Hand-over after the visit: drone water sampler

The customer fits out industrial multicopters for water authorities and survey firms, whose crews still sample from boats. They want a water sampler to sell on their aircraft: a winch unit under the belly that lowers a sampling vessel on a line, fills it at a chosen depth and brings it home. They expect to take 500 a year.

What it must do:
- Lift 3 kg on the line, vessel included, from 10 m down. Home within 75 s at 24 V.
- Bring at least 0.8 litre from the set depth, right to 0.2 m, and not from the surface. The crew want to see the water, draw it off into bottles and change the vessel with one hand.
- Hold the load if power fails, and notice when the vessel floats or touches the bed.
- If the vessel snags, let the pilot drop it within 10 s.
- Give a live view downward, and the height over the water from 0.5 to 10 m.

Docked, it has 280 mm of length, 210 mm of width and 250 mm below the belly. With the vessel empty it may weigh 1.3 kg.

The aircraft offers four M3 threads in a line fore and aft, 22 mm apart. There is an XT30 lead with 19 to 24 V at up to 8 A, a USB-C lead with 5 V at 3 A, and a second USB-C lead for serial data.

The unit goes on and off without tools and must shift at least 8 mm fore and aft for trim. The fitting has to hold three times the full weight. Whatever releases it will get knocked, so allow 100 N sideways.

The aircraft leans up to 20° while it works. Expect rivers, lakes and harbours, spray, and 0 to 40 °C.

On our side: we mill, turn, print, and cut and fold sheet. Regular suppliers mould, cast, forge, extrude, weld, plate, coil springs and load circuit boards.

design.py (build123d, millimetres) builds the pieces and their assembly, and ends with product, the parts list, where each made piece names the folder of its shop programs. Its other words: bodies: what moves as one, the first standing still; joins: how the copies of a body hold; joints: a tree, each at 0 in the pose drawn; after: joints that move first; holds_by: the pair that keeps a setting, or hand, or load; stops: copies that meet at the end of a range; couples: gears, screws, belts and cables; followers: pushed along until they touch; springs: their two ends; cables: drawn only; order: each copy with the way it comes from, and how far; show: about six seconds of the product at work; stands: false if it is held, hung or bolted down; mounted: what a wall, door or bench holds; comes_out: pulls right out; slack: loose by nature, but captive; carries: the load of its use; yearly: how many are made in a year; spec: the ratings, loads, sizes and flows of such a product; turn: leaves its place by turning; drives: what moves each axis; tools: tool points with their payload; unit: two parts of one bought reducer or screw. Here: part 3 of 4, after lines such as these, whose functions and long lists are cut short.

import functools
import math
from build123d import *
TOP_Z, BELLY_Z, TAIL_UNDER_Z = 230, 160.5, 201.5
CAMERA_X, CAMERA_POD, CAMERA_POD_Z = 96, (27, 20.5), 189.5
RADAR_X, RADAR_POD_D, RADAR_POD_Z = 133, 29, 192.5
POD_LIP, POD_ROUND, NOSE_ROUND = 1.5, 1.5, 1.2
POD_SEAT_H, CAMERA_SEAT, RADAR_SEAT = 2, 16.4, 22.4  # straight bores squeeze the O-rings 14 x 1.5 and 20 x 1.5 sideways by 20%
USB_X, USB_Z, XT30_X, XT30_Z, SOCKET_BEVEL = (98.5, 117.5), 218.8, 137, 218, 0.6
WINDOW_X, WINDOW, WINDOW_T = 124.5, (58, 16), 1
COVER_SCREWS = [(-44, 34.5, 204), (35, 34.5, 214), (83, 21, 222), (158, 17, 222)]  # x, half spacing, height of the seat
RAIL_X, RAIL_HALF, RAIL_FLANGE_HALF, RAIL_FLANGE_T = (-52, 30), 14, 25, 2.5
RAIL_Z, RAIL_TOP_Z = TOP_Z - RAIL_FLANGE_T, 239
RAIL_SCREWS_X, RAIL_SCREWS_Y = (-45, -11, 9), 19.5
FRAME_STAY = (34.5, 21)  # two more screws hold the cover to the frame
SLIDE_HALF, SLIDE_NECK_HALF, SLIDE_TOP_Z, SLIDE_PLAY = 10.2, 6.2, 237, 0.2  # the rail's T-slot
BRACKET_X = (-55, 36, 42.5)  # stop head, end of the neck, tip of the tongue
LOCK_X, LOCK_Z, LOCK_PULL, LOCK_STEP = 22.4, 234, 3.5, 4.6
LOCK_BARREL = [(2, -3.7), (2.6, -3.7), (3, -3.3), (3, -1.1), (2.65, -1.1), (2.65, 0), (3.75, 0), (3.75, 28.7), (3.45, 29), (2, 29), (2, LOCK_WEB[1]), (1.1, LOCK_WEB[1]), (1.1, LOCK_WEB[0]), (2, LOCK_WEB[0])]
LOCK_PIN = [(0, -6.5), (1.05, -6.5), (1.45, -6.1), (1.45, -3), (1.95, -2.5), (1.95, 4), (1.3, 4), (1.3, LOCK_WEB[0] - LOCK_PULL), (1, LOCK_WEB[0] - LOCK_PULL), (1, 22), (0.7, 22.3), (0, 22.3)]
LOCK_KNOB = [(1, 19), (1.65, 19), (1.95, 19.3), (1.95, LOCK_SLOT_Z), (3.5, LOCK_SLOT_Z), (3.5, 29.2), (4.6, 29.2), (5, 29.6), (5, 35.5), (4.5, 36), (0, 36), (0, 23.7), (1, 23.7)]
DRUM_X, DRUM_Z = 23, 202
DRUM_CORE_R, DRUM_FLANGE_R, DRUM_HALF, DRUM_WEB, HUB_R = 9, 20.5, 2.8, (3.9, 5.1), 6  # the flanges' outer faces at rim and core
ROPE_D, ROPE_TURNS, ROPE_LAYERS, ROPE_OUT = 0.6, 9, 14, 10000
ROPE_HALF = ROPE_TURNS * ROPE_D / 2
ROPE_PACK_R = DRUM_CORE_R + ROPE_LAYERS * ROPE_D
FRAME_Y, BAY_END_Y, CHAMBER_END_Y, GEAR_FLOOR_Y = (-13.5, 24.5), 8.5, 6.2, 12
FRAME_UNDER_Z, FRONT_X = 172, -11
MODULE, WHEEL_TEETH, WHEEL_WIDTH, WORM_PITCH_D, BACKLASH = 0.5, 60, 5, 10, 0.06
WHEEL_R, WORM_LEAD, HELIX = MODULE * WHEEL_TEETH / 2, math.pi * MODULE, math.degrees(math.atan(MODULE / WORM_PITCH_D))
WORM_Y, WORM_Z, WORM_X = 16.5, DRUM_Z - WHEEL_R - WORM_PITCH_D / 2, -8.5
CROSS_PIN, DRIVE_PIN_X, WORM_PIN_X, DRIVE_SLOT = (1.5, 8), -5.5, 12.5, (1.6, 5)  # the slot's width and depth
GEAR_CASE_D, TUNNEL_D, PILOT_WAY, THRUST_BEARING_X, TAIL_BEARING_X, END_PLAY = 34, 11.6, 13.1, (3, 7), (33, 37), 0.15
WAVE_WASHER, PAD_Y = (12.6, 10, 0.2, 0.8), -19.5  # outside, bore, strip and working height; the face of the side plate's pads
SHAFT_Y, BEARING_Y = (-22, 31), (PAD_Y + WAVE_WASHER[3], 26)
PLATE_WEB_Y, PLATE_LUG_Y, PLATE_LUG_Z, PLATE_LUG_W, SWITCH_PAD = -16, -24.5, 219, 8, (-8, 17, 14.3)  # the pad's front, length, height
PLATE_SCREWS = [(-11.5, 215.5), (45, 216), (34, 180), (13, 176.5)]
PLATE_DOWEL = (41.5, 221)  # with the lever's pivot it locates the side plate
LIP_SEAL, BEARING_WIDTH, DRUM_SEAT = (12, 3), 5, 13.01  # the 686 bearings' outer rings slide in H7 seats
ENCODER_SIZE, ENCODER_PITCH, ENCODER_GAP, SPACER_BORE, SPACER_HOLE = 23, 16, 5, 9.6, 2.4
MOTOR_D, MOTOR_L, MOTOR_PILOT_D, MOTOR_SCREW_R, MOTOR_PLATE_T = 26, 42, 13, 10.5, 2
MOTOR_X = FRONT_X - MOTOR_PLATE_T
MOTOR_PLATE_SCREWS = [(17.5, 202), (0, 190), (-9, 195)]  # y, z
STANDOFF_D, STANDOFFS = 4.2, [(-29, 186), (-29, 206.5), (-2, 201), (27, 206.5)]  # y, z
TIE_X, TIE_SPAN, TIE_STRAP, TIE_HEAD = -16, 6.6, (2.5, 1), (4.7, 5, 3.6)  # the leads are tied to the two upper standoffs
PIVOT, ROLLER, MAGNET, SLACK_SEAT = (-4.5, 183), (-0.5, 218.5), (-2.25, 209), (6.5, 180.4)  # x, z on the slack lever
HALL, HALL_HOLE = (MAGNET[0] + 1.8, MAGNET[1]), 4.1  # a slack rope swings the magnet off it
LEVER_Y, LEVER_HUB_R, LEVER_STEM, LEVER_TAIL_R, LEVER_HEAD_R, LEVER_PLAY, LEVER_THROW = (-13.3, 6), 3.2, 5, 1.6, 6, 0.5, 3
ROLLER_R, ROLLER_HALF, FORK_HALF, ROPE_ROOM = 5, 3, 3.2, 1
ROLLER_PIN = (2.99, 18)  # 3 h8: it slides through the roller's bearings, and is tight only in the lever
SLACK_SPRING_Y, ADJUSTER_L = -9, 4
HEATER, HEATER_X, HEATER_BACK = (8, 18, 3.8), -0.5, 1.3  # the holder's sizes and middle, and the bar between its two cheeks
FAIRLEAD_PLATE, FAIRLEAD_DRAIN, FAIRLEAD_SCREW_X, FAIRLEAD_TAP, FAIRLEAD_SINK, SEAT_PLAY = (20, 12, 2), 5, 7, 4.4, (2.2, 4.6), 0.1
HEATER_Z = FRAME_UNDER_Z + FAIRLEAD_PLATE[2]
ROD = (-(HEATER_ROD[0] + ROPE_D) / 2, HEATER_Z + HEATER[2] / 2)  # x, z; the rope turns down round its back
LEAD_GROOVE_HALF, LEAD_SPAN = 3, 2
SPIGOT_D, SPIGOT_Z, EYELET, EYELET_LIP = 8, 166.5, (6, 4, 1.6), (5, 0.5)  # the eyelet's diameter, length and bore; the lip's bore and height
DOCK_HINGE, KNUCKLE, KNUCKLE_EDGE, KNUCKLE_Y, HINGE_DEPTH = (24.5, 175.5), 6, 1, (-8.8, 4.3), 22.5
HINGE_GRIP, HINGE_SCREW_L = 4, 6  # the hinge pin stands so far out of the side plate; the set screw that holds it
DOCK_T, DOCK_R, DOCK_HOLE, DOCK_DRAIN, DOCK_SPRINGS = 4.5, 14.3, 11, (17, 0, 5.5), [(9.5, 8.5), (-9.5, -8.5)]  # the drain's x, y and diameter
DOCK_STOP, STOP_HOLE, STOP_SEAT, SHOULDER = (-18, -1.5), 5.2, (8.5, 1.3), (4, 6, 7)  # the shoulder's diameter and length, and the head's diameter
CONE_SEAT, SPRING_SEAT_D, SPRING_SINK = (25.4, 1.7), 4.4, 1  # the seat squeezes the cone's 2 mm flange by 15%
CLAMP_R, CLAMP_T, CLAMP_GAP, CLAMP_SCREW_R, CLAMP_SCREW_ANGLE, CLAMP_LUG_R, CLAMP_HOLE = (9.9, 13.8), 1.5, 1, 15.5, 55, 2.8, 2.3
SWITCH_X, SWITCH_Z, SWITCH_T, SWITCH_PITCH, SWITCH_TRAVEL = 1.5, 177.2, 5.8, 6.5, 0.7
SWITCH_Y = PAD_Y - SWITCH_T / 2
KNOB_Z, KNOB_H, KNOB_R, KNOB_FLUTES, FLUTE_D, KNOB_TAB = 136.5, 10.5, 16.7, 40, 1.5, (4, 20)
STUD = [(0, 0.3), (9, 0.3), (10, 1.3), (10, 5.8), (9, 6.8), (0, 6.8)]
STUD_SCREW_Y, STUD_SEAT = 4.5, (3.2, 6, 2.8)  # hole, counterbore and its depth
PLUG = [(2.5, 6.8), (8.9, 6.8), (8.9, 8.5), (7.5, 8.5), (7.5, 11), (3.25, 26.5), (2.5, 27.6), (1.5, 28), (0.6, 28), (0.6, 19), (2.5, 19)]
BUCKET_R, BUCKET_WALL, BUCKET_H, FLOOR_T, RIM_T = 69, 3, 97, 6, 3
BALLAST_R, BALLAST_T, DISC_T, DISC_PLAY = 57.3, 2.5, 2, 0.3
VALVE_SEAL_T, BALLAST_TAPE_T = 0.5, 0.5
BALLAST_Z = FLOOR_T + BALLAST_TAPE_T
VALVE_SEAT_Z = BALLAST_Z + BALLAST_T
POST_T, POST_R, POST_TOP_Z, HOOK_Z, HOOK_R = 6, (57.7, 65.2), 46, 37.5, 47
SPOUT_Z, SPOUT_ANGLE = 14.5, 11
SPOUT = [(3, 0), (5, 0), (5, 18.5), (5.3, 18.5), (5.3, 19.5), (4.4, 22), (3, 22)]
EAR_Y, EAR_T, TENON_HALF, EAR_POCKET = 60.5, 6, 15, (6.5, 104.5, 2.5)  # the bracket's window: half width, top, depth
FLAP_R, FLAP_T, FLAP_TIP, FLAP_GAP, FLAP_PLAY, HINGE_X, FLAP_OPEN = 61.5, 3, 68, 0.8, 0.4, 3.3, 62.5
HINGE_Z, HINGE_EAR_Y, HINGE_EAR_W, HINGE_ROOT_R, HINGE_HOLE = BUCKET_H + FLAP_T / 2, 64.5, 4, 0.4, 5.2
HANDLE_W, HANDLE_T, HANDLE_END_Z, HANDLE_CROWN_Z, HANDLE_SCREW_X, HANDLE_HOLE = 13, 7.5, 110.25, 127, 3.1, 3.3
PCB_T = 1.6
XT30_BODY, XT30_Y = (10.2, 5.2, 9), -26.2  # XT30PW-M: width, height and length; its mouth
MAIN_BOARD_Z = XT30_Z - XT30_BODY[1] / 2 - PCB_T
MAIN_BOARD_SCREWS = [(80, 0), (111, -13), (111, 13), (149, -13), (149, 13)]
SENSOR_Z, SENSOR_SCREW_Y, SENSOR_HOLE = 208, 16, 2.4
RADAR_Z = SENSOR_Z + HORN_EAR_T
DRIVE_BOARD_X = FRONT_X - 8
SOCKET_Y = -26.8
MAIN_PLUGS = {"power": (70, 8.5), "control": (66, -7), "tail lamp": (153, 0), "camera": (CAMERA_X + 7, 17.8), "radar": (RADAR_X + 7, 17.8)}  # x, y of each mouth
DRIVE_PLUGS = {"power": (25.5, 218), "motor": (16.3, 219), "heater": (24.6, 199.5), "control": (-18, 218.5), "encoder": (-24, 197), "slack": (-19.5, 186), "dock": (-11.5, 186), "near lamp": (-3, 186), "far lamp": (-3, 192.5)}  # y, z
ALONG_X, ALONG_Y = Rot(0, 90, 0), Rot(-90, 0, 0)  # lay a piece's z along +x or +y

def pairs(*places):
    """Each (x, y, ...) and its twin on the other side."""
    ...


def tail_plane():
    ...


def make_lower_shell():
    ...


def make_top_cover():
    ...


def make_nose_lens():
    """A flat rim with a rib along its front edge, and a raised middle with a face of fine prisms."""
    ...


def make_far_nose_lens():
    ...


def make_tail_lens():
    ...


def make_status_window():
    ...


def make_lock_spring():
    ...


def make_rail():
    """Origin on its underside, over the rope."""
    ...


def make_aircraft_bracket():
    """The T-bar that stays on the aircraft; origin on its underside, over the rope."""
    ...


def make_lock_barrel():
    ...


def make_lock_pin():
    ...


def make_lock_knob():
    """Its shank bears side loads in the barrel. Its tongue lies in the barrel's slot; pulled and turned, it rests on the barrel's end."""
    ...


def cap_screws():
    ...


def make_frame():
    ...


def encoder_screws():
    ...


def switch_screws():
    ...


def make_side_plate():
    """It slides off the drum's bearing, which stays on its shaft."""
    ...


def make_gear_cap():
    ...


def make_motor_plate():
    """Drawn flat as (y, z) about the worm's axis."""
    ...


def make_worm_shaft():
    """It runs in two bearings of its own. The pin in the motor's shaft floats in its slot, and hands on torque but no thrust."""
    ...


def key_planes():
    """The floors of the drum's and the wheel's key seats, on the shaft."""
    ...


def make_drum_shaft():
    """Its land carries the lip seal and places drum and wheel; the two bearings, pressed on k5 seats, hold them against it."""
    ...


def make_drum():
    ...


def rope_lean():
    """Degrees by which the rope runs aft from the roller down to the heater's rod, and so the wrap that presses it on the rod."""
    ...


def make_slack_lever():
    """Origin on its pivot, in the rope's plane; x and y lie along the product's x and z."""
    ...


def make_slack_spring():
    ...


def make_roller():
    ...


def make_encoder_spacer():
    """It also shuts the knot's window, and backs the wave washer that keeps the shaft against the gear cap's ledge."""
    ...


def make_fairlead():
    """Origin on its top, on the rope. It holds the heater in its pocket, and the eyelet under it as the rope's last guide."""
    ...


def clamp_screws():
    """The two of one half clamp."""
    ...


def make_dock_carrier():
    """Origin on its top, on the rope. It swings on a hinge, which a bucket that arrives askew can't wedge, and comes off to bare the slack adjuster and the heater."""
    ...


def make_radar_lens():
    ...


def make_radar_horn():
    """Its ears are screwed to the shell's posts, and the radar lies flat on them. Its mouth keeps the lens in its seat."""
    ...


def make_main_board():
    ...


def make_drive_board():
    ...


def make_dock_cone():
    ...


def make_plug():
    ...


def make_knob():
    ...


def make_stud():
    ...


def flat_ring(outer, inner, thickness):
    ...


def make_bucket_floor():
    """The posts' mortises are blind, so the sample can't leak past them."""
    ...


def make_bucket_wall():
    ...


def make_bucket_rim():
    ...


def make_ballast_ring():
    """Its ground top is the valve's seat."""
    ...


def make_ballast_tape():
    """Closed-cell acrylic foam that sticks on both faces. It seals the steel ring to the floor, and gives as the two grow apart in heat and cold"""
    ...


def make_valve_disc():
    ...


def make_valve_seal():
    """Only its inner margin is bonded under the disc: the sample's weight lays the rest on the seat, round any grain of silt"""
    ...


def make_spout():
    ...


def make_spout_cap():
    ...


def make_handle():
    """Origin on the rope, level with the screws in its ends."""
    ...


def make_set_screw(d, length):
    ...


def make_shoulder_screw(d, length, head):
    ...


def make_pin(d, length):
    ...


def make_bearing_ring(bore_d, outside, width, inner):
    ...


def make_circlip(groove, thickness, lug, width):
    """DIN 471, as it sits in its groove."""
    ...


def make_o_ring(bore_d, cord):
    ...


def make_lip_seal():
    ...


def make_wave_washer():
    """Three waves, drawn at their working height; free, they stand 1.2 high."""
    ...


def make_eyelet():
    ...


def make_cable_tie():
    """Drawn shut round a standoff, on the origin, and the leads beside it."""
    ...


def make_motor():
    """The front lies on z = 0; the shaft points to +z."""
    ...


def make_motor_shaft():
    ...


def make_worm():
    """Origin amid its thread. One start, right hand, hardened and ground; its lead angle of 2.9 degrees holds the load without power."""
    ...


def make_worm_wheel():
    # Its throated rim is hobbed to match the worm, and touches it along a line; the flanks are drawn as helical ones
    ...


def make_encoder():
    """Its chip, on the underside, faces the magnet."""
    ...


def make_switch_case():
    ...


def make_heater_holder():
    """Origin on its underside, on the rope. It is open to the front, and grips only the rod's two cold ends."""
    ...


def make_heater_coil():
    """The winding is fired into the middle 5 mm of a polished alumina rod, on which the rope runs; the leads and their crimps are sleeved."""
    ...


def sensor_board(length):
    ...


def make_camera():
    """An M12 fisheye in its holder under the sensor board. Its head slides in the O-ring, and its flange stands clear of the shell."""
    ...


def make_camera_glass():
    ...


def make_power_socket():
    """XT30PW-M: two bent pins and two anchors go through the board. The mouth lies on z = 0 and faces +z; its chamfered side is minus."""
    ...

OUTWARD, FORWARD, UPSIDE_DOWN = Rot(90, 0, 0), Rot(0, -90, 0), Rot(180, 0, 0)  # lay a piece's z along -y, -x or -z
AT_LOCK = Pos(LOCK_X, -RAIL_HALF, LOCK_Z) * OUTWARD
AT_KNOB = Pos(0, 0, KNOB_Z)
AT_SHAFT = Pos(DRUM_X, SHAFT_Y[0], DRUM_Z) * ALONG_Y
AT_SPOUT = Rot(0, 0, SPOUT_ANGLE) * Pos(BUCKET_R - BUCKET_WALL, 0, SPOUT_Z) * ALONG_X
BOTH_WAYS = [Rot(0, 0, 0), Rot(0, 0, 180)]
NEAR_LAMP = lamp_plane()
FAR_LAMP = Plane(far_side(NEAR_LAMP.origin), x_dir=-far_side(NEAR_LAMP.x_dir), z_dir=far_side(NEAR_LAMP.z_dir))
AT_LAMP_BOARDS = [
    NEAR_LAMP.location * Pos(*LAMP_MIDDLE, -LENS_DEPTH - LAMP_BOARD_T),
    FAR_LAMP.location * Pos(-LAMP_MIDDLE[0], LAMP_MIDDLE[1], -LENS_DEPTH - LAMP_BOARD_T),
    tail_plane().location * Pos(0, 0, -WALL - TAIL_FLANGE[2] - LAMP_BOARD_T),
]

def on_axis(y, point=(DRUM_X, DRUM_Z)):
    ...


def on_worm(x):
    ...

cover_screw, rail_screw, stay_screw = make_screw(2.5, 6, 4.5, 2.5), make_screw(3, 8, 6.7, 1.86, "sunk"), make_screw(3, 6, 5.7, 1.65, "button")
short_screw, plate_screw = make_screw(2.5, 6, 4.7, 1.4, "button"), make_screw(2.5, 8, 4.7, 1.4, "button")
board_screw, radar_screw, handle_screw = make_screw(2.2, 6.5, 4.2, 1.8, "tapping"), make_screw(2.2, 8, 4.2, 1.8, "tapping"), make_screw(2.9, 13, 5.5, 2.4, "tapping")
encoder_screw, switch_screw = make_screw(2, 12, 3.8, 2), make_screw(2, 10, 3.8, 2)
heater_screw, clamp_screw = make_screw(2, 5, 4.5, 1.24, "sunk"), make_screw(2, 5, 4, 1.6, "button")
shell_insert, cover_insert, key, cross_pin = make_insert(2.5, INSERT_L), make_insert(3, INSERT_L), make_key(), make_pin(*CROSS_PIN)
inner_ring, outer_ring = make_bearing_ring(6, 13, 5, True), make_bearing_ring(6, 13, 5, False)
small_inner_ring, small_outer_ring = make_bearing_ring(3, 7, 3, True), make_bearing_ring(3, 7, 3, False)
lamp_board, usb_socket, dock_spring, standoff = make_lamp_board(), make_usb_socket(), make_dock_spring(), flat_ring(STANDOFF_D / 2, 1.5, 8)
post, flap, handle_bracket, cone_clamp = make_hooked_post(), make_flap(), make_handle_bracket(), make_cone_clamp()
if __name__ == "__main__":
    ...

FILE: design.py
    assembly = Compound(children=[
        Pos(0, 0, TOP_Z + SLIDE_PLAY) * make_aircraft_bracket(),  # Aircraft bracket-1
        Pos(0, 0, RAIL_Z) * make_rail(),  # Rail-1
        *[Pos(at) * rail_screw for at in pairs(*((x, RAIL_SCREWS_Y, TOP_Z) for x in RAIL_SCREWS_X))],  # Rail screw
        AT_LOCK * make_lock_barrel(),  # Lock barrel-1
        AT_LOCK * make_lock_pin(),  # Lock pin-1
        AT_LOCK * make_lock_knob(),  # Lock knob-1
        AT_LOCK * Pos(0, 0, LOCK_PIN[5][1]) * make_lock_spring(),  # Lock spring-1
        Pos() * make_lower_shell(),  # Lower shell-1
        Pos() * make_top_cover(),  # Top cover-1
        *[Pos(at) * shell_insert for at in pairs(*COVER_SCREWS)],  # Shell insert
        *[Pos(x, y, seat + 2) * cover_screw for x, y, seat in pairs(*COVER_SCREWS)],  # Cover screw
        *[Pos(at) * cover_insert for at in pairs((RAIL_SCREWS_X[0], RAIL_SCREWS_Y, RAIL_Z))],  # Cover insert
        *[Pos(at) * stay_screw for at in pairs((*FRAME_STAY, RAIL_Z))],  # Stay screw
        Pos(WINDOW_X, 0, TOP_Z - WINDOW_T) * make_status_window(),  # Status window-1
        NEAR_LAMP.location * make_nose_lens(),  # Nose lens-1
        FAR_LAMP.location * make_far_nose_lens(),  # Far nose lens-1
        tail_plane().location * make_tail_lens(),  # Tail lens-1
        *[at * lamp_board for at in AT_LAMP_BOARDS],  # Lamp board
        Pos(CAMERA_X, 0, CAMERA_POD_Z + POD_LIP + POD_SEAT_H / 2) * make_o_ring(14, 1.5),  # Camera seal-1
        Pos(CAMERA_X, 0, SENSOR_Z) * make_camera(),  # Camera-1
        Pos(CAMERA_X, 0, CAMERA_POD_Z) * make_camera_glass(),  # Camera glass-1
        Pos(RADAR_X, 0, RADAR_POD_Z + POD_LIP + POD_SEAT_H / 2) * make_o_ring(20, 1.5),  # Radar seal-1
        Pos(RADAR_X, 0, RADAR_POD_Z) * make_radar_lens(),  # Radar lens-1
        Pos(RADAR_X, 0, RADAR_POD_Z) * make_radar_horn(),  # Radar horn-1
        Pos(RADAR_X, 0, RADAR_Z) * sensor_board(22),  # Radar-1
        *[Pos(at) * board_screw for at in pairs((CAMERA_X, SENSOR_SCREW_Y, SENSOR_Z + PCB_T))],  # Sensor screw
        *[Pos(at) * radar_screw for at in pairs((RADAR_X, SENSOR_SCREW_Y, RADAR_Z + PCB_T))],  # Horn screw
        Pos(0, 0, MAIN_BOARD_Z) * make_main_board(),  # Main board-1
        *[Pos(x, SOCKET_Y, USB_Z) * OUTWARD * usb_socket for x in USB_X],  # USB socket
        Pos(XT30_X, XT30_Y, XT30_Z) * OUTWARD * make_power_socket(),  # Power socket-1
        *[Pos(x, y, MAIN_BOARD_Z + PCB_T) * board_screw for x, y in MAIN_BOARD_SCREWS],  # Main board screw
        Pos() * make_frame(),  # Frame-1
        on_axis(GEAR_FLOOR_Y - LIP_SEAL[1]) * ALONG_Y * make_lip_seal(),  # Lip seal-1
        on_axis(PLATE_WEB_Y, PLATE_DOWEL) * ALONG_Y * make_pin(3, 6),  # Dowel-1
        on_worm(TAIL_BEARING_X[0]) * make_bearing_ring(4, 9, 4, False),  # Worm bearing outer-1
        on_worm(TAIL_BEARING_X[0]) * make_bearing_ring(4, 9, 4, True),  # Worm bearing inner-1
        on_worm(TAIL_BEARING_X[1] + END_PLAY) * make_circlip(3.8, 0.4, 2.2, 0.9),  # Worm circlip-1
        Plane((MOTOR_X, WORM_Y, WORM_Z), x_dir=(0, 1, 0), z_dir=(1, 0, 0)).location * make_motor_plate(),  # Motor plate-1
        *[Pos(FRONT_X, y, z) * FORWARD * standoff for y, z in STANDOFFS],  # Standoff
        on_worm(MOTOR_X) * make_motor(),  # Motor-1
        on_worm(MOTOR_X) * make_motor_shaft(),  # Motor shaft-1
        *[on_worm(FRONT_X) * Pos(at) * short_screw for at in pairs((0, MOTOR_SCREW_R, 0))],  # Motor screw
        *[Pos(MOTOR_X, y, z) * FORWARD * short_screw for y, z in MOTOR_PLATE_SCREWS],  # Motor plate screw
        Pos(DRIVE_PIN_X, WORM_Y, WORM_Z - CROSS_PIN[1] / 2) * cross_pin,  # Drive pin-1
        on_worm(WORM_X) * make_worm_shaft(),  # Worm shaft-1
        on_worm(THRUST_BEARING_X[0]) * make_bearing_ring(5, 13, 4, False),  # Thrust bearing outer-1
        on_worm(THRUST_BEARING_X[0]) * make_bearing_ring(5, 13, 4, True),  # Thrust bearing inner-1
        on_worm(DRUM_X) * make_worm(),  # Worm-1
        Pos(WORM_PIN_X, WORM_Y, WORM_Z - CROSS_PIN[1] / 2) * cross_pin,  # Worm pin-1
        on_axis(WORM_Y) * ALONG_Y * make_worm_wheel(),  # Worm wheel-1
        AT_SHAFT * make_drum_shaft(),  # Drum shaft-1
        *[AT_SHAFT * seat.location * key for seat in key_planes()],  # Key
        AT_SHAFT * make_pin(4, 2),  # Encoder magnet-1
        on_axis(0) * ALONG_Y * make_drum(),  # Drum-1
        on_axis(-ROPE_HALF) * ALONG_Y * flat_ring(ROPE_PACK_R, DRUM_CORE_R, 2 * ROPE_HALF),  # Rope-1
        *[on_axis(y) * ALONG_Y * outer_ring for y in BEARING_Y],  # Drum bearing outer
        *[on_axis(y) * ALONG_Y * inner_ring for y in BEARING_Y],  # Drum bearing inner
        on_axis(PAD_Y) * ALONG_Y * make_wave_washer(),  # Wave washer-1
        on_axis(FRAME_Y[1]) * ALONG_Y * make_gear_cap(),  # Gear cap-1
        *[on_axis(FRAME_Y[1] + 2.5, at) * ALONG_Y * plate_screw for at in cap_screws()],  # Gear cap screw
        on_axis(0, PIVOT) * OUTWARD * make_slack_lever(),  # Slack lever-1
        on_axis(0, ROLLER) * ALONG_Y * make_roller(),  # Roller-1
        *[on_axis(y, ROLLER) * ALONG_Y * small_outer_ring for y in (-ROLLER_HALF, 0)],  # Roller bearing outer
        *[on_axis(y, ROLLER) * ALONG_Y * small_inner_ring for y in (-ROLLER_HALF, 0)],  # Roller bearing inner
        on_axis(LEVER_Y[1] - 0.1, ROLLER) * OUTWARD * make_pin(*ROLLER_PIN),  # Roller pin-1
        on_axis(LEVER_Y[0], MAGNET) * ALONG_Y * make_pin(3, 2),  # Lever magnet-1
        Pos(SLACK_SEAT[0], SLACK_SPRING_Y, FRAME_UNDER_Z + ADJUSTER_L) * make_slack_spring(),  # Slack spring-1
        Pos(SLACK_SEAT[0], SLACK_SPRING_Y, FRAME_UNDER_Z) * UPSIDE_DOWN * make_set_screw(4, ADJUSTER_L),  # Slack adjuster-1
        Pos() * make_side_plate(),  # Side plate-1
        on_axis(PAD_Y, PIVOT) * ALONG_Y * make_pin(3, 28),  # Pivot pin-1
        on_axis(FRAME_Y[0] - 0.2, HALL) * OUTWARD * make_pin(4, 8),  # Hall switch-1
        *[on_axis(PLATE_WEB_Y, at) * OUTWARD * plate_screw for at in PLATE_SCREWS],  # Side plate screw
        on_axis(PAD_Y) * OUTWARD * make_encoder_spacer(),  # Encoder spacer-1
        on_axis(PAD_Y - ENCODER_GAP) * OUTWARD * make_encoder(),  # Encoder-1
        *[on_axis(PAD_Y - ENCODER_GAP - PCB_T, at) * OUTWARD * encoder_screw for at in encoder_screws()],  # Encoder screw
        Pos(SWITCH_X, PAD_Y - SWITCH_T, SWITCH_Z) * ALONG_Y * make_switch_case(),  # Dock switch-1
        Pos(0, SWITCH_Y, FRAME_UNDER_Z) * make_pin(1.6, 2.1),  # Dock switch plunger-1
        *[on_axis(PAD_Y - SWITCH_T, at) * OUTWARD * switch_screw for at in switch_screws()],  # Switch screw
        Pos(0, 0, HEATER_Z) * make_heater_holder(),  # Heater holder-1
        Pos(0, 0, HEATER_Z) * make_heater_coil(),  # Heater coil-1
        Pos(0, 0, HEATER_Z) * make_fairlead(),  # Fairlead-1
        Pos(0, 0, SPIGOT_Z + EYELET_LIP[1]) * make_eyelet(),  # Eyelet-1
        *[Pos(x, 0, FRAME_UNDER_Z + 0.05) * UPSIDE_DOWN * heater_screw for x in (-FAIRLEAD_SCREW_X, FAIRLEAD_SCREW_X)],  # Heater screw
        Pos(0, 0, FRAME_UNDER_Z) * make_dock_carrier(),  # Dock carrier-1
        *[Pos(x, y, FRAME_UNDER_Z - SPRING_SINK) * dock_spring for x, y in DOCK_SPRINGS],  # Dock spring
        on_axis(PLATE_WEB_Y - HINGE_GRIP, DOCK_HINGE) * ALONG_Y * make_pin(3, 28),  # Dock hinge pin-1
        Pos(DOCK_HINGE[0], sum(KNUCKLE_Y) / 2, DOCK_HINGE[1] - 1.5 - HINGE_SCREW_L) * UPSIDE_DOWN * make_set_screw(3, HINGE_SCREW_L),  # Hinge set screw-1
        Pos(*DOCK_STOP, FRAME_UNDER_Z) * UPSIDE_DOWN * make_shoulder_screw(*SHOULDER),  # Dock guide screw-1
        AT_KNOB * make_dock_cone(),  # Dock cone-1
        *[way * Pos(0, 0, FRAME_UNDER_Z - DOCK_T - CLAMP_T) * cone_clamp for way in BOTH_WAYS],  # Cone clamp
        *[Pos(x, y, FRAME_UNDER_Z - DOCK_T - CLAMP_T) * UPSIDE_DOWN * clamp_screw for x, y in pairs(*clamp_screws())],  # Clamp screw
        Plane((DRIVE_BOARD_X, 0, DRUM_Z), x_dir=(0, -1, 0), z_dir=(-1, 0, 0)).location * make_drive_board(),  # Drive board-1
        *[Pos(DRIVE_BOARD_X - PCB_T, y, z) * FORWARD * stay_screw for y, z in STANDOFFS],  # Drive board screw
        *[Pos(TIE_X, *at) * way * make_cable_tie() for at, way in zip(STANDOFFS[::-2], BOTH_WAYS)],  # Cable tie
        AT_KNOB * make_plug(),  # Plug-1
        AT_KNOB * make_knob(),  # Knob-1
        AT_KNOB * make_stud(),  # Stud-1
        *[AT_KNOB * Pos(at) * handle_screw for at in pairs((0, STUD_SCREW_Y, STUD[-1][1] - STUD_SEAT[2]))],  # Stud screw
        Pos(0, 0, HANDLE_END_Z) * make_handle(),  # Handle-1
        *[way * Pos(0, EAR_Y + EAR_T, BUCKET_H) * OUTWARD * handle_bracket for way in BOTH_WAYS],  # Handle bracket
        *[way * Pos(x, EAR_Y + EAR_T, HANDLE_END_Z) * ALONG_Y * handle_screw for way in BOTH_WAYS for x in (-HANDLE_SCREW_X, HANDLE_SCREW_X)],  # Handle screw
        *[way * Pos(0, 0, BUCKET_H) * flap for way in BOTH_WAYS],  # Flap
        Pos(0, 0, BUCKET_H - RIM_T) * make_bucket_rim(),  # Bucket rim-1
        Rot(0, 0, SPOUT_ANGLE) * Pos(0, 0, FLOOR_T) * make_bucket_wall(),  # Bucket wall-1
        Pos() * make_bucket_floor(),  # Bucket floor-1
        Pos(0, 0, FLOOR_T) * make_ballast_tape(),  # Ballast tape-1
        Pos(0, 0, BALLAST_Z) * make_ballast_ring(),  # Ballast ring-1
        Pos(0, 0, VALVE_SEAT_Z) * make_valve_seal(),  # Valve seal-1
        Pos(0, 0, VALVE_SEAT_Z + VALVE_SEAL_T) * make_valve_disc(),  # Valve disc-1
        *[Rot(0, 0, 120 * k) * Pos(0, POST_T / 2, 0) * OUTWARD * post for k in range(3)],  # Hooked post
        AT_SPOUT * make_spout(),  # Spout-1
        AT_SPOUT * make_spout_cap(),  # Spout cap-1
    ])


# ======== Product

X, Y, Z, FRONT, NEAR, BELOW = [1, 0, 0], [0, 1, 0], [0, 0, 1], [-1, 0, 0], [0, -1, 0], [0, 0, -1]
ROPE_PER_DEGREE = round(math.radians((DRUM_CORE_R + ROPE_PACK_R) / 2), 3)
SLACK_SWING = math.degrees(math.asin((ROLLER[0] - PIVOT[0]) / (arm := math.dist(ROLLER, PIVOT))) - math.asin((ROLLER[0] - LEVER_THROW - PIVOT[0]) / arm))
STOP_RIM = Vector(DOCK_HINGE[0] - DOCK_STOP[0] + SHOULDER[2] / 2, DOCK_HINGE[1] - FRAME_UNDER_Z + SHOULDER[1])  # from the hinge to where the carrier lands
DOCK_SWING = math.degrees(math.asin(STOP_RIM.Y / STOP_RIM.length) - math.asin((STOP_RIM.Y - SHOULDER[1] + DOCK_T - STOP_SEAT[1]) / STOP_RIM.length))
SPOUT_WAY = list(Vector(X).rotate(Axis.Z, SPOUT_ANGLE))
VALVE_LIFT = HOOK_Z - VALVE_SEAT_Z - VALVE_SEAL_T - DISC_T


def copies(name, count):
    return [f"{name}-{k + 1}" for k in range(count)]


def made(name, material, finish, **more):
    return {name: {"folder": name.lower().replace(" ", "_"), "material": material, "finish": finish, **more}}


def bought(name, what, material=None, finish=None, grams=None, **more):
    sizes = {"material": material, "finish": finish, "grams": grams}
    return {name: {"bought": what, **{key: value for key, value in sizes.items() if value}, **more}}


def stainless(name, what, grade=316):
    return bought(name, what, f"stainless steel {grade}", "stainless steel")


def thread(male, d, pitch, z0, z1, y=0):
    return {"male": male, "d": d, "pitch": pitch, "from": [0, y, z0], "to": [0, y, z1]}


def put(names, way=None, travel=30, **more):
    return {"put": [names] if isinstance(names, str) else names, **({"from": list(way), "travel": travel} if way else {}), **more}


def group(name, *steps):
    return {"group": name, "steps": list(steps)}


def all_put(steps):
    return [name for step in steps for name in (all_put(step["steps"]) if "group" in step else step["put"]) if name[0] != "@"]


def lead(d, finish, *points):
    """A wire in the main unit through (place, heading) points."""
    return {"d": d, "finish": f"{finish} plastic", "through": [["unit", [round(v, 1) for v in at], list(heading)] for at, heading in points]}


def rope_way():
    """From the top of the full drum, over the roller, round the back of the heater's rod and down through the eyelet."""
    drum, roller, lean = Vector(DRUM_X, 0, DRUM_Z), Vector(ROLLER[0], 0, ROLLER[1]), rope_lean()
    pack, tread, span = ROPE_PACK_R + ROPE_D / 2, ROLLER_R + ROPE_D / 2, roller - drum
    rise = math.degrees(math.atan2(span.Z, -span.X) - math.asin((pack - tread) / span.length))
    turns = [(drum, pack, rise), *((roller, tread, angle) for angle in (rise, -45, -90 - lean)), (Vector(ROD[0], 0, ROD[1]), ROD[0], -90 - lean / 2)]
    places = [(centre + Vector(0, 0, r).rotate(Axis.Y, angle), Vector(FRONT).rotate(Axis.Y, angle)) for centre, r, angle in turns]
    return [["unit", [round(v, 2) for v in at], [round(v, 2) for v in heading]] for at, heading in (*places, ((0, 0, SPIGOT_Z), BELOW))]


def tied(standoff, beside, above):
    """A lead's straight run through the cable tie on a standoff."""
    y, z = STANDOFFS[standoff]
    return [((TIE_X + x, y + math.copysign(TIE_SPAN, y) + beside, z + above), FRONT) for x in (5, -6)]


def drive_plug(name, height, beside=0):
    y, z = DRIVE_PLUGS[name]
    return (DRIVE_BOARD_X - PCB_T - height, y + beside, z)


def main_plug(name, height, beside=0):
    x, y = MAIN_PLUGS[name]
    return (x, y + beside, MAIN_BOARD_Z + PCB_T + height)


ALUMINIUM, STAINLESS, ACETAL = "aluminium 6061-T6", "stainless steel 303", "acetal (POM)"
HARD_STAINLESS = "stainless steel 420"
WHITE, GREY, SMOKED, SILVER = "#dfe0e4 plastic", "#b4b8ba plastic", "#2a2c30 plastic", "aluminium"
MOTOR = "brushed DC motor 26 x 42, 24 V 23 W, 6800 rpm at 32 mN m, cross-drilled shaft"
WORM_SET = "worm gear set module 0.5, 60:1, 20 mm centres: hardened and ground worm, throated bronze wheel with keyway"
SWITCH = "sealed subminiature microswitch 12.8 x 6.5 x 5.8, 3 A 125 V"
HEATER_UNIT = "alumina rod heater 2.5 x 14, 24 V 18 W, 10 ohm cold, sealed self-limiting tungsten coil 5 long, in a steatite holder"
CAMERA = "camera module 2 MP with M12 fisheye lens, 5 V 1.5 W"
PIECES = [
    made("Lower shell", "ABS", WHITE),
    made("Top cover", "ABS", WHITE),
    made("Nose lens", "PC", SMOKED),
    made("Far nose lens", "PC", SMOKED),
    made("Tail lens", "PC", SMOKED),
    made("Status window", "PC", SMOKED),
    made("Aircraft bracket", ALUMINIUM, SILVER),
    made("Rail", ALUMINIUM, SILVER),
    made("Lock barrel", HARD_STAINLESS, "stainless steel", threads=[thread(True, 6, 0.5, LOCK_BARREL[0][1], LOCK_BARREL[3][1])]),
    made("Lock pin", STAINLESS, "stainless steel", threads=[thread(True, 2, 0.4, LOCK_KNOB[0][1], LOCK_PIN[-1][1])]),
    made("Lock knob", STAINLESS, "stainless steel", threads=[thread(False, 2, 0.4, LOCK_KNOB[0][1], LOCK_PIN[-1][1])]),
    made("Lock spring", "stainless steel 304", "stainless steel"),
    made("Frame", ALUMINIUM, SILVER),
    made("Side plate", ALUMINIUM, SILVER),
    made("Gear cap", ALUMINIUM, SILVER),
    made("Motor plate", "aluminium 5052-H32", SILVER),
    made("Worm shaft", STAINLESS, "stainless steel"),
    made("Drum shaft", STAINLESS, "stainless steel"),
    made("Drum", ALUMINIUM, SILVER),
    made("Slack lever", ACETAL, "black plastic"),
    made("Roller", ALUMINIUM, SILVER),
    made("Slack spring", "stainless steel 304", "stainless steel"),
    made("Encoder spacer", ACETAL, "black plastic"),
    made("Dock carrier", ALUMINIUM, SILVER),
    made("Fairlead", ALUMINIUM, SILVER),
    made("Cone clamp", "aluminium 5052-H32", SILVER),
    made("Dock spring", "stainless steel 304", "stainless steel"),
    made("Dock cone", "silicone", "#26282a rubber"),
    made("Radar lens", "PTFE", "white plastic"),
    made("Radar horn", ALUMINIUM, SILVER),
    made("Main board", "FR4", "green plastic"),
    made("Drive board", "FR4", "green plastic"),
    made("Lamp board", "FR4", "green plastic"),
    made("Plug", ACETAL, "#77797b plastic"),
    made("Knob", ACETAL, GREY, threads=[thread(False, 20, 1.5, 0, 6)]),
    made("Stud", ACETAL, GREY, threads=[thread(True, 20, 1.5, STUD[0][1], STUD[-1][1])]),
    made("Handle", "PA12", "#c3c8ca plastic"),
    made("Handle bracket", "acrylic", "clear"),
    made("Flap", "acrylic", "clear"),
    made("Bucket rim", "acrylic", "clear"),
    made("Bucket wall", "acrylic", "clear"),
    made("Bucket floor", "acrylic", "#9c9ea0 plastic"),
    made("Ballast ring", "stainless steel 316", "#3c4044 steel"),
    made("Ballast tape", "foam", "#3c4044 rubber"),
    made("Valve disc", "acrylic", "clear"),
    made("Valve seal", "rubber EPDM", "#3c4044 rubber"),
    made("Hooked post", "acrylic", "#4a4a4c plastic"),
    made("Spout", "acrylic", "clear"),
    made("Spout cap", "silicone", "#c9ced3 rubber"),
    bought("Motor", MOTOR, "steel", "zinc steel", 112, threads=[thread(False, 2.5, 0.45, 0, -5, y) for y in (-MOTOR_SCREW_R, MOTOR_SCREW_R)]),
    bought("Motor shaft", MOTOR, "steel", "steel", 2),
    bought("Worm", WORM_SET, "case-hardening steel 16MnCr5", "steel"),
    bought("Worm wheel", WORM_SET, "phosphor bronze", "bronze"),
    # All bearings have rubber seals
    *(stainless(f"{name} bearing {ring}", f"BEARING {size}", 420) for name, size in (("Drum", 686), ("Thrust", 695), ("Worm", 684), ("Roller", 683)) for ring in ("outer", "inner")),
    bought("Lip seal", "shaft sealing ring 8 x 12 x 3, NBR", "rubber NBR", "black rubber", 0.4),
    bought("Key", "parallel key DIN6885 A 2 x 2 x 8, stainless", "stainless steel 316", "stainless steel", 0.24),
    bought("Wave washer", "wave spring washer 12.6 x 10 x 0.2, 15 N, stainless", "stainless spring steel 301", "stainless steel", 0.07, flexible=True),
    bought("Worm circlip", "shaft circlip DIN 471 4 x 0.4, groove 3.8 x 0.5", "stainless spring steel 301", "stainless steel", 0.04, flexible=True),
    bought("Rope", "UHMW polyethylene braid cord 0.6 mm, 10.5 m, 450 N", "HDPE", "#e8e4d0 plastic", 2.7),
    bought("Eyelet", "ceramic thread eyelet 6 x 4, bore 1.6", "ceramic", "#e6b8c0 plastic", 0.4),
    bought("Heater holder", HEATER_UNIT, "ceramic", "#ece6d6 plastic", 0.7),
    bought("Heater coil", HEATER_UNIT, "ceramic", "#f2efe8 plastic", 0.35),
    bought("Encoder", "magnetic encoder module AS5600 23 x 23, 12 bit, 3.3 V", "FR4", "#1c4f9c plastic", 2.5),
    bought("Encoder magnet", "MAGNET 4x2"),  # magnetised across its diameter
    bought("Lever magnet", "samarium-cobalt disc magnet 3 x 2", "samarium cobalt", "steel", 0.12),
    bought("Hall switch", "Hall sensor switch in a sealed sleeve 4 x 8, 3.3 V", "pbt", "black plastic", 0.5),
    bought("Dock switch", SWITCH, "pbt", "black plastic", 0.55),
    bought("Dock switch plunger", SWITCH, "pbt", "red plastic", 0.01),
    bought("Dock guide screw", "shoulder screw 4 x 6, M3, stainless", "stainless steel 304", "stainless steel", 1.7, threads=[thread(True, 3, 0.5, -1.5, -7)]),
    bought("Camera", CAMERA, "FR4", "black plastic", 11),
    bought("Camera glass", CAMERA, "glass", "clear", 0.4),
    bought("Radar", "millimetre-wave radar module 0.5 to 10 m, 5 V 0.6 W", "FR4", "#1c4f9c plastic", 5),
    bought("Camera seal", "ORING 14x1.5"),
    bought("Radar seal", "ORING 20x1.5"),
    bought("USB socket", "USB Type-C receptacle, 16 pin, long shell, centre 3.4 over the board, 5 V 3 A", "stainless steel 304", "#55575a steel", 1.1),
    bought("Power socket", "XT30PW-M right-angle board connector with two anchors, 2 pole, 15 A", "PA6", "#1e1e1a plastic", 1.3),
    bought("Cable tie", "cable tie 2.5 x 100, nylon, 80 N", "pa66", "natural white nylon", 0.1, flexible=True),
    bought("Standoff", "STANDOFF M3x8"),
    bought("Shell insert", "INSERT M2.5x4"),
    bought("Cover insert", "INSERT M3x4"),
    *(stainless(name, "ISO2338 3x28", 303) for name in ("Pivot pin", "Dock hinge pin")),
    bought("Roller pin", "parallel pin ISO 2338 3 h8 x 18, stainless", "stainless steel 303", "stainless steel", 1),
    stainless("Dowel", "ISO2338 3x6", 303),
    *(bought(name, "spring pin ISO 8752 1.5 x 8", "stainless spring steel 301", "stainless steel", 0.08) for name in ("Drive pin", "Worm pin")),
    stainless("Hinge set screw", "ISO4026 M3x6"),
    stainless("Slack adjuster", "ISO4026 M4x4"),
    stainless("Rail screw", "ISO10642 M3x8"),
    stainless("Heater screw", "ISO10642 M2x5"),
    stainless("Clamp screw", "ISO7045 M2x5"),
    stainless("Cover screw", "ISO4762 M2.5x6"),
    stainless("Encoder screw", "ISO4762 M2x12"),
    stainless("Switch screw", "ISO4762 M2x10"),
    *(stainless(name, "ISO7380 M3x6") for name in ("Stay screw", "Drive board screw")),
    *(stainless(name, "ISO7380 M2.5x6") for name in ("Motor screw", "Motor plate screw")),
    *(stainless(name, "ISO7380 M2.5x8") for name in ("Gear cap screw", "Side plate screw")),
    *(stainless(name, "TAPPING 2.2x6.5") for name in ("Sensor screw", "Main board screw")),
    stainless("Horn screw", "TAPPING 2.2x8"),
    *(stainless(name, "TAPPING 2.9x13") for name in ("Stud screw", "Handle screw")),
]

ORDER = [
    put("Lower shell-1"),
    put(copies("Shell insert", 8), Z, 40),
    group("nose lamp", put("Nose lens-1"), put("Lamp board-1", -NEAR_LAMP.z_dir, 10)),
    put("@nose lamp", NEAR_LAMP.z_dir),
    group("far nose lamp", put("Far nose lens-1"), put("Lamp board-2", -FAR_LAMP.z_dir, 10)),
    put("@far nose lamp", FAR_LAMP.z_dir),
    group("tail lamp", put("Tail lens-1"), put("Lamp board-3", -tail_plane().z_dir, 10)),

    put("@tail lamp", path=[list(tail_plane().z_dir * -3.2), [0, 0, 40]]),
    # Each O-ring is greased and goes in on its lens
    group("camera", put(["Camera-1", "Camera glass-1"]), put("Camera seal-1", BELOW, 10)),
    put("@camera", Z, 45),
    group("radar lens", put("Radar lens-1"), put("Radar seal-1", BELOW, 10)),
    put("@radar lens", Z, 45),
    put("Radar horn-1", Z, 45),
    put("Radar-1", Z),
    put([*copies("Sensor screw", 2), *copies("Horn screw", 2)], Z),
    group("main electronics", put("Main board-1"), put([*copies("USB socket", 2), "Power socket-1"], Z, 10)),
    put("@main electronics", path=[[0, 2.4, 0], [0, 0, 30]]),
    put(copies("Main board screw", 5), Z),
    group(
        "winch",
        put("Frame-1"),
        put("Lip seal-1", Y),
        put("Dowel-1", NEAR, 15),
        put(["Worm bearing outer-1", "Worm bearing inner-1"], X),
        group(
            "wheel shaft",
            put("Drum shaft-1"),
            put("Encoder magnet-1", NEAR, 10),
            put("Key-2", X, 10),
            put("Worm wheel-1", Y, 20),
            put(["Drum bearing outer-2", "Drum bearing inner-2"], Y, 15),
        ),
        put("@wheel shaft", Y, 60),
        put("Key-1", path=[[4, 0, 0], [0, -30, 0]]),
        put("Drum-1", NEAR, 40),
        put(["Drum bearing outer-1", "Drum bearing inner-1"], NEAR, 15),  # pressed on by its inner ring, with the shaft's far end on the anvil
        group("worm", put("Worm shaft-1"), put(["Thrust bearing outer-1", "Thrust bearing inner-1"], X, 40), put("Worm-1", X, 35), put("Worm pin-1", Z, 15)),
        put("@worm", FRONT, 55, lead=round(WORM_LEAD, 4), at=[DRUM_X, WORM_Y, WORM_Z]),
        put("Worm circlip-1", X, 20),
        group(
            "drive",
            put("Motor plate-1"),
            put(copies("Standoff", 4), X, 15),
            put(["Motor-1", "Motor shaft-1"], FRONT),
            put(copies("Motor screw", 2), X, 15),
            put("Drive pin-1", Z, 15),
        ),
        put("@drive", FRONT, 30),
        put(copies("Motor plate screw", 3), FRONT, 50),
        # The gear case takes 3 g of synthetic worm gear grease, NLGI 1, before its cap goes on
        put("Gear cap-1", Y, 20),
        put(copies("Gear cap screw", 3), Y, 20),
        group("roller", put("Roller-1"), *(put([f"Roller bearing outer-{k}", f"Roller bearing inner-{k}"], NEAR, 15) for k in (2, 1))),
        group("lever", put("Slack lever-1"), put("@roller", Z, 15), put("Roller pin-1", NEAR), put("Lever magnet-1", NEAR, 10)),
        group("side", put("Side plate-1"), put(["Pivot pin-1", "Hall switch-1"], NEAR, 35), put("@lever", Y)),
        put("@side", NEAR),
        put(copies("Side plate screw", 4), NEAR, 20),
        # The first rope and each new one go in by the knot's window and out by the slot in the frame's top; a wire draws the end down past the roller
        put("Rope-1", in_place="wound"),
        put("Wave washer-1", NEAR, 15),
        put("Encoder spacer-1", NEAR, 15),
        put("Encoder-1", NEAR, 15),
        put(copies("Encoder screw", 2), NEAR, 20),
        put(["Dock switch-1", "Dock switch plunger-1"], NEAR, 15),
        put(copies("Switch screw", 2), NEAR, 20),
        put("Slack spring-1", BELOW, 15),
        put("Slack adjuster-1", BELOW, 10),
        put(["Heater holder-1", "Heater coil-1"], BELOW, 15),
        group("fairlead", put("Fairlead-1"), put("Eyelet-1", Z, 10)),
        put("@fairlead", BELOW, 15),
        put(copies("Heater screw", 2), BELOW, 15),
        put("Drive board-1", FRONT, 50),
        put(copies("Drive board screw", 4), FRONT, 50),
        put(copies("Cable tie", 2), in_place="tied"),
        # The slack adjuster is set now, with the Hall switch live and a weight on the rope
        put(copies("Dock spring", 2), BELOW, 15),
        group("dock", put("Dock carrier-1"), put("Dock cone-1", BELOW, 15), put("Cone clamp-1", Y, 20), put("Cone clamp-2", NEAR, 20), put(copies("Clamp screw", 4), BELOW, 25)),
        put("@dock", BELOW, 15),
        put("Dock hinge pin-1", NEAR),
        put("Hinge set screw-1", BELOW, 15),
        put("Dock guide screw-1", BELOW, 25),
    ),
    group(
        "top",
        put("Top cover-1"),
        put([*copies("Cover insert", 2), "Status window-1"], Z, 15),
        put("@winch", BELOW, 40),
        put(copies("Stay screw", 2), Z, 15),
        put("Rail-1", Z, 15),
        put(copies("Rail screw", 6), Z, 25),
    ),
    put("@top", Z, 90),
    put(copies("Cover screw", 8), Z, 40),
    put("Aircraft bracket-1", FRONT, 130),  # in use it goes in last, with the lock pin pulled
    group("lock", put("Lock barrel-1"), put("Lock spring-1", Y, 35), put("Lock pin-1", Y, 45), put("Lock knob-1", NEAR, 15)),
    put("@lock", NEAR, 20),
    group("hook", put("Plug-1"), put("Knob-1", Z)),
    put("@hook", BELOW),
    group(
        "bucket",
        put("Bucket floor-1"),
        group("ballast", put("Ballast ring-1"), put("Ballast tape-1", BELOW, 10)),
        put("@ballast", Z, 15),
        group("valve", put("Valve disc-1"), put("Valve seal-1", BELOW, 10)),
        put("@valve", Z, 15),
        put(copies("Hooked post", 3), Z, 50),
        put("Bucket wall-1", Z, 50),
        put("Spout-1", SPOUT_WAY, 15),
        put("Spout cap-1", SPOUT_WAY),
        put("Bucket rim-1", Z, 15),
        put(copies("Flap", 2), Z, 15),
        put("Handle bracket-1", Y, 15),
        put("Handle bracket-2", NEAR, 15),
        put("Handle-1", Z),
        put(["Handle screw-1", "Handle screw-2"], Y, 20),
        put(["Handle screw-3", "Handle screw-4"], NEAR, 20),
        put("Stud-1", Z, 15),
        put(copies("Stud screw", 2), Z, 20),
    ),
    put("@bucket", BELOW),
]

MOVING = {
    "lock": ["Lock pin-1", "Lock knob-1"],
    "rotor": ["Motor shaft-1", "Drive pin-1", "Worm shaft-1", "Worm-1", "Worm pin-1", "Thrust bearing inner-1", "Worm bearing inner-1", "Worm circlip-1"],
    "drum": ["Drum-1", "Drum shaft-1", "Rope-1", "Worm wheel-1", "Encoder magnet-1", *copies("Key", 2), *copies("Drum bearing inner", 2)],
    "lever": ["Slack lever-1", "Roller pin-1", "Lever magnet-1", *copies("Roller bearing inner", 2)],
    "roller": ["Roller-1", *copies("Roller bearing outer", 2)],
    "dock": ["Dock carrier-1", "Dock hinge pin-1", "Hinge set screw-1", "Dock cone-1", *copies("Cone clamp", 2), *copies("Clamp screw", 4)],
    "plunger": ["Dock switch plunger-1"],
    "plug": ["Plug-1"],
    "knob": ["Knob-1"],
    "bucket": ["Stud-1", "Handle-1", "Bucket rim-1", "Bucket wall-1", "Bucket floor-1", "Ballast tape-1", "Ballast ring-1", "Spout-1", *copies("Stud screw", 2), *copies("Handle screw", 4), *copies("Handle bracket", 2), *copies("Hooked post", 3)],
    "rear flap": ["Flap-1"],
    "front flap": ["Flap-2"],
    "valve": ["Valve disc-1", "Valve seal-1"],
    "cap": ["Spout cap-1"],
}

POWER_LOOP = [(63, 1, NEAR), (62, -17, NEAR), (57, -22, FRONT), (52, -17, Y), (52, 18, Y)]
CONTROL_LOOP = [((59, 0, 217), Y), ((58, 14, 216), Y), ((56.5, 21, 209.5), BELOW), ((55, 14, 203), NEAR), ((54, -19, 205), NEAR)]
NEAR_LAMP_LOOP = [((-37, -9, 179), (-0.3, -1, -1)), ((-44, -20, 170), FRONT), ((-55, -13, 177), (-0.3, 0.5, 1)), ((-59, -8, 201), Z), ((-52, -14, 217), (1, -1, 0)), ((-48, -21, 205), BELOW)]
FAR_LAMP_LOOP = [((-38, -1, 183), BELOW), ((-46, -2, 172), FRONT), ((-51, -1, 190), Z), ((-53, 2, 213), Z), ((-60, 8, 221), (-1, 1, 0)), ((-63, 15, 209), BELOW), ((-60, 22, 197), (0.3, 1, -0.6))]
TAIL_LAMP_LOOP = [((158, 5, 217), Y), ((158, 9.5, 213), BELOW), ((158, 5, 208.5), NEAR), ((158.5, 0.5, 211.5), (0.5, -0.4, 1))]

# Supplies
#   24 V (19 to 24 V, 8 A at most) from the aircraft: XT30 socket, 5 A slow fuse and polarity diode on the main board, red and black pair on JST VH to the drive board
#   5 V (3 A at most) from the aircraft: first USB-C socket; feeds camera, radar and lamps, and 3.3 V for the logic, 1 A in all
#   5 V in reserve: a 3 A step-down converter on the 24 V, joined to that rail by diodes, so that winch and cutter work on if the USB plug falls out
# Loads
#   Motor, 1.1 A at full load, limited to 2 A: its own 2.5 A slow fuse and H-bridge on the drive board, red and blue pair on JST XH. The worm is the brake. What the motor gives back goes into 220 uF and a 31 V clamp
#   Rope heater, 2.3 A cold and 0.8 A hot, for 11 s: its own 2.5 A fuse, an arming MOSFET in the plus and a firing one behind a hardware timer in the minus; white pair on Micro-Fit
#   Encoder (4 cores), slack Hall switch (3 cores on JST GH), dock switch (2 wires), nose lamps (3 cores each): drive board, then the 13-core control lead
#   Camera, radar, tail lamp: their own sockets on the main board's top
#   No stop button or fan: when the watchdog resets the controller, the motor coasts against the worm, and under 40% of its speed the bridge shorts it
# The leads between shell and winch lie in loops, so that they are plugged with the cover and winch lifted out
CABLES = [
    {"d": ROPE_D, "finish": "#e8e4d0 plastic", "through": [*rope_way(), ["plug", [0, 0, KNOB_Z + PLUG[-1][1]], BELOW]]},
    *(lead(1.3, colour, (main_plug("power", 4.5, side * 2), FRONT), *(((x, y, 223.5 + side * 0.7), way) for x, y, way in POWER_LOOP), ((39, 29, 215.5 + side), FRONT), ((18, 29.3, 215.5 + side), FRONT), *tied(3, side * 0.7, 0.7), ((-36.5 - side * 0.6, 30.3 + side * 1.4, 212.6), (0, -0.6, 0.8)), (drive_plug("power", 11, side * 2), X)) for colour, side in (("red", 1), ("black", -1))),
    lead(1.9, "grey", (main_plug("control", 1.5), FRONT), *CONTROL_LOOP, ((37, -29, 215), FRONT), ((15, -28.5, 216.3), FRONT), *tied(1, 0, 0.8), ((-33.5, -26.8, 212.9), (0, 0.85, 0.55)), (drive_plug("control", 4.3), X)),
    *(lead(1.2, colour, (drive_plug("motor", 7, side * 1.25), FRONT), ((-46, WORM_Y + side * 3, 213), (-1, 0, -0.7)), ((MOTOR_X - MOTOR_L - 2, WORM_Y + side * 7.5, 195), BELOW), ((MOTOR_X - MOTOR_L - 2, WORM_Y + side * 8, WORM_Z + 1.4), BELOW)) for colour, side in (("red", 1), ("blue", -1))),
    *(lead(1.2, "white", *(((ROD[0] + side * LEAD_SPAN / 2, y, FRAME_UNDER_Z + 1), Y) for y in (HEATER[1] / 2 + 5, 27)), ((side * 2 + 1, 34, 187), Z), *tied(3, side * 0.7, -0.7), ((-37.5 - side * 0.7, 29.5, 202.5), (0, -1, -0.6)), (drive_plug("heater", 10, -side * 1.5), X)) for side in (1, -1)),
    lead(1.4, "black", ((DRUM_X - 11.2, PAD_Y - ENCODER_GAP - PCB_T - 1.5, DRUM_Z), FRONT), *tied(1, 0, -1), ((-30.5, -29.8, 201.3), (0, 0.8, -0.6)), (drive_plug("encoder", 4.3), X)),
    lead(1.2, "black", ((HALL[0], FRAME_Y[0] - 8.2, HALL[1]), NEAR), ((-4, -28.5, 202), (-0.5, -0.6, -1)), ((-14, -35.5, 194), FRONT), ((-24, -35.5, 192), FRONT), ((-31.5, -27, 189), Y), (drive_plug("slack", 4.3), X)),
    *(lead(0.8, "yellow", ((SWITCH_X + side * 5.08, SWITCH_Y, SWITCH_Z + 5), Z), ((side * 2 - 4, -27.5 - side, 186.5), (-1, -0.5, 0)), ((-10.5, -28.5 - side, 180), (-0.3, 0.1, -1)), ((-18, -21 - side, 176), (-1, 0.7, 0)), ((-30, -12 - side, 181), Z), (drive_plug("dock", 4.3, -side * 0.5), X)) for side in (1, -1)),
    lead(1.2, "grey", (drive_plug("near lamp", 4.3), FRONT), *NEAR_LAMP_LOOP, (AT_LAMP_BOARDS[0].position, NEAR_LAMP.z_dir)),
    lead(1.2, "grey", (drive_plug("far lamp", 4.3), FRONT), *FAR_LAMP_LOOP, (AT_LAMP_BOARDS[1].position, FAR_LAMP.z_dir)),
    lead(1.2, "grey", (main_plug("tail lamp", 1.5), X), *TAIL_LAMP_LOOP, (AT_LAMP_BOARDS[2].position, X)),
    *(lead(0.4, "#c88a2c", ((x + 2, 8, z + PCB_T + 0.8), X), ((x + 7, 14, z + 2.6), Y), (main_plug(name, -1, 5.3), Z), (main_plug(name, 7.5, 2.6), NEAR), (main_plug(name, 4.3), BELOW)) for name, x, z in (("camera", CAMERA_X, SENSOR_Z), ("radar", RADAR_X, RADAR_Z))),
]

product = {
    "name": "Drone water sampler",
    "yearly": 500,
    "pieces": {name: entry for piece in PIECES for name, entry in piece.items()},
    "bodies": {"aircraft": ["Aircraft bracket-1"], "unit": [name for name in all_put(ORDER) if name not in sum(MOVING.values(), ["Aircraft bracket-1"])], **MOVING},
    "joins": [
        # Screws that go into metal carry a dry locking patch, and the lock's two threads are set with threadlocker
        # The inserts are knurled and melted in, and the standoffs are clinched
        *([name, "Lower shell-1", "press"] for name in copies("Shell insert", 8)),
        *([name, "Top cover-1", "press"] for name in copies("Cover insert", 2)),
        *([name, "Motor plate-1", "press"] for name in copies("Standoff", 4)),
        *([name, "Lower shell-1", "glue"] for name in ("Nose lens-1", "Far nose lens-1", "Tail lens-1")),
        *([board, lens, "glue"] for board, lens in zip(copies("Lamp board", 3), ("Nose lens-1", "Far nose lens-1", "Tail lens-1"))),
        ["Status window-1", "Top cover-1", "glue"],  # adhesive tape
        *([name, "Main board-1", "solder"] for name in (*copies("USB socket", 2), "Power socket-1")),
        *([name, "Frame-1", "press"] for name in ("Lip seal-1", "Thrust bearing outer-1", "Worm bearing outer-1", "Dowel-1")),
        ["Eyelet-1", "Fairlead-1", "glue"],
        ["Drive pin-1", "Motor shaft-1", "press"],
        *(["Worm pin-1", name, "press"] for name in ("Worm-1", "Worm shaft-1")),
        ["Camera glass-1", "Camera-1", "glue"],
        ["Cable tie-1", "Standoff-4", "tie"],
        ["Cable tie-2", "Standoff-2", "tie"],
        # This inner ring slides on, size on size, with retaining compound; the worm's tail floats in its own
        ["Thrust bearing inner-1", "Worm shaft-1", "press"],
        # The roller's bearings are tight in the roller, which turns under the load; their inner rings slide on the h8 pin, shut in by the fork
        *([name, "Roller-1", "press"] for name in copies("Roller bearing outer", 2)),
        # The drum's bearings are tight on their shaft, without compound, and free in side plate and gear cap
        *([name, "Drum shaft-1", "press"] for name in copies("Drum bearing inner", 2)),
        ["Encoder magnet-1", "Drum shaft-1", "glue"],
        ["Rope-1", "Drum-1", "linked"],
        *([name, "Slack lever-1", "press"] for name in ("Roller pin-1", "Lever magnet-1")),  # the chamber's walls keep both from working out
        ["Pivot pin-1", "Side plate-1", "press"],
        ["Hall switch-1", "Side plate-1", "glue"],
        ["Valve seal-1", "Valve disc-1", "glue"],  # waterproof transfer tape
        *(["Ballast tape-1", name, "glue"] for name in ("Ballast ring-1", "Bucket floor-1")),
        # Solvent-free adhesive, which doesn't craze cut edges
        *([name, "Bucket floor-1", "glue"] for name in ("Bucket wall-1", *copies("Hooked post", 3))),
        *([name, "Bucket wall-1", "glue"] for name in ("Bucket rim-1", "Spout-1")),
        *([name, "Bucket rim-1", "glue"] for name in copies("Handle bracket", 2)),
    ],
    "joints": [
        {"name": "mount", "type": "slide", "on": "aircraft", "moves": "unit", "at": [0, 0, LOCK_Z], "axis": X, "range": [0, BRACKET_X[2] - RAIL_X[0]], "comes_out": True, "after": {"lock.slide": LOCK_PULL}, "holds_by": ["Lock pin-1", "Aircraft bracket-1"]},
        {"name": "lock", "type": "turn-slide", "on": "unit", "moves": "lock", "at": [LOCK_X, -RAIL_HALF, LOCK_Z], "axis": NEAR, "range": {"slide": [0, LOCK_PULL], "turn": [0, 90]}, "after": {"lock.slide": LOCK_PULL}},
        {"name": "drum", "type": "hinge", "on": "unit", "moves": "drum", "at": [DRUM_X, 0, DRUM_Z], "axis": NEAR, "range": [0, round(ROPE_OUT / ROPE_PER_DEGREE)]},
        {"name": "rotor", "type": "hinge", "on": "unit", "moves": "rotor", "at": [DRUM_X, WORM_Y, WORM_Z], "axis": FRONT},
        {"name": "slack", "type": "hinge", "on": "unit", "moves": "lever", "at": [PIVOT[0], 0, PIVOT[1]], "axis": NEAR, "range": [0, SLACK_SWING], "holds_by": "load"},
        {"name": "roller", "type": "hinge", "on": "lever", "moves": "roller", "at": [ROLLER[0], 0, ROLLER[1]], "axis": Y},
        {"name": "dock", "type": "hinge", "on": "unit", "moves": "dock", "at": [DOCK_HINGE[0], 0, DOCK_HINGE[1]], "axis": NEAR, "range": [0, DOCK_SWING]},
        {"name": "dock switch", "type": "slide", "on": "unit", "moves": "plunger", "at": [0, SWITCH_Y, FRAME_UNDER_Z], "axis": BELOW, "range": [0, SWITCH_TRAVEL]},
        {"name": "rope", "type": "cord", "on": "unit", "moves": "plug", "at": [0, 0, SPIGOT_Z], "axis": BELOW, "range": [0, ROPE_OUT]},
        {"name": "knob", "type": "hinge", "on": "plug", "moves": "knob", "at": [0, 0, KNOB_Z], "axis": Z},
        {"name": "coupling", "type": "screw", "on": "knob", "moves": "bucket", "at": [0, 0, KNOB_Z], "axis": BELOW, "pitch": 1.5, "range": [0, 1440], "comes_out": True, "holds_by": ["Stud-1", "Plug-1"]},
        {"name": "rear flap", "type": "hinge", "on": "bucket", "moves": "rear flap", "at": [HINGE_X, 0, HINGE_Z], "axis": NEAR, "range": [0, FLAP_OPEN], "holds_by": "load"},
        {"name": "front flap", "type": "hinge", "on": "bucket", "moves": "front flap", "at": [-HINGE_X, 0, HINGE_Z], "axis": Y, "range": [0, FLAP_OPEN], "holds_by": "load"},
        {"name": "valve", "type": "slide", "on": "bucket", "moves": "valve", "at": [0, 0, VALVE_SEAT_Z], "axis": Z, "range": [0, VALVE_LIFT], "holds_by": "load"},
        {"name": "drain", "type": "slide", "on": "bucket", "moves": "cap", "at": list(AT_SPOUT.position), "axis": SPOUT_WAY, "range": [0, SPOUT[-1][1]], "comes_out": True, "holds_by": ["Spout cap-1", "Spout-1"]},
    ],
    "stops": [
        {"joint": "mount", "at": 0, "between": ["Rail-1", "Aircraft bracket-1"]},
        {"joint": "lock.slide", "at": LOCK_PULL, "between": ["Lock pin-1", "Lock barrel-1"]},
        *({"joint": "slack", "at": at, "between": ["Slack lever-1", "Frame-1"]} for at in (0, SLACK_SWING)),
        {"joint": "coupling", "at": 0, "between": ["Stud-1", "Plug-1"]},
        {"joint": "dock", "at": 0, "between": ["Dock carrier-1", "Frame-1"]},
        {"joint": "dock", "at": DOCK_SWING, "between": ["Dock carrier-1", "Dock guide screw-1"]},
        *({"joint": joint, "at": at, "between": [flap, other]} for joint, flap in (("rear flap", "Flap-1"), ("front flap", "Flap-2")) for at, other in ((0, "Bucket rim-1"), (FLAP_OPEN, "Handle-1"))),
        {"joint": "drain", "at": 0, "between": ["Spout cap-1", "Bucket wall-1"]},
        {"joint": "valve", "at": 0, "between": ["Valve seal-1", "Ballast ring-1"]},
        {"joint": "valve", "at": VALVE_LIFT, "between": ["Valve disc-1", "Hooked post-1"]},
    ],
    "couples": [
        {"follows": "rotor", "drive": "drum", "ratio": WHEEL_TEETH, "between": ["Worm-1", "Worm wheel-1"]},
        {"follows": "rope", "drive": "drum", "ratio": ROPE_PER_DEGREE, "drum": "Drum-1"},  # the mean of the layers, which the controller counts one by one
    ],
    "followers": [
        {"joint": "dock", "between": ["Dock cone-1", "Knob-1"], "toward": 1},
        {"joint": "dock switch", "between": ["Dock switch plunger-1", "Dock carrier-1"], "toward": 1},
    ],
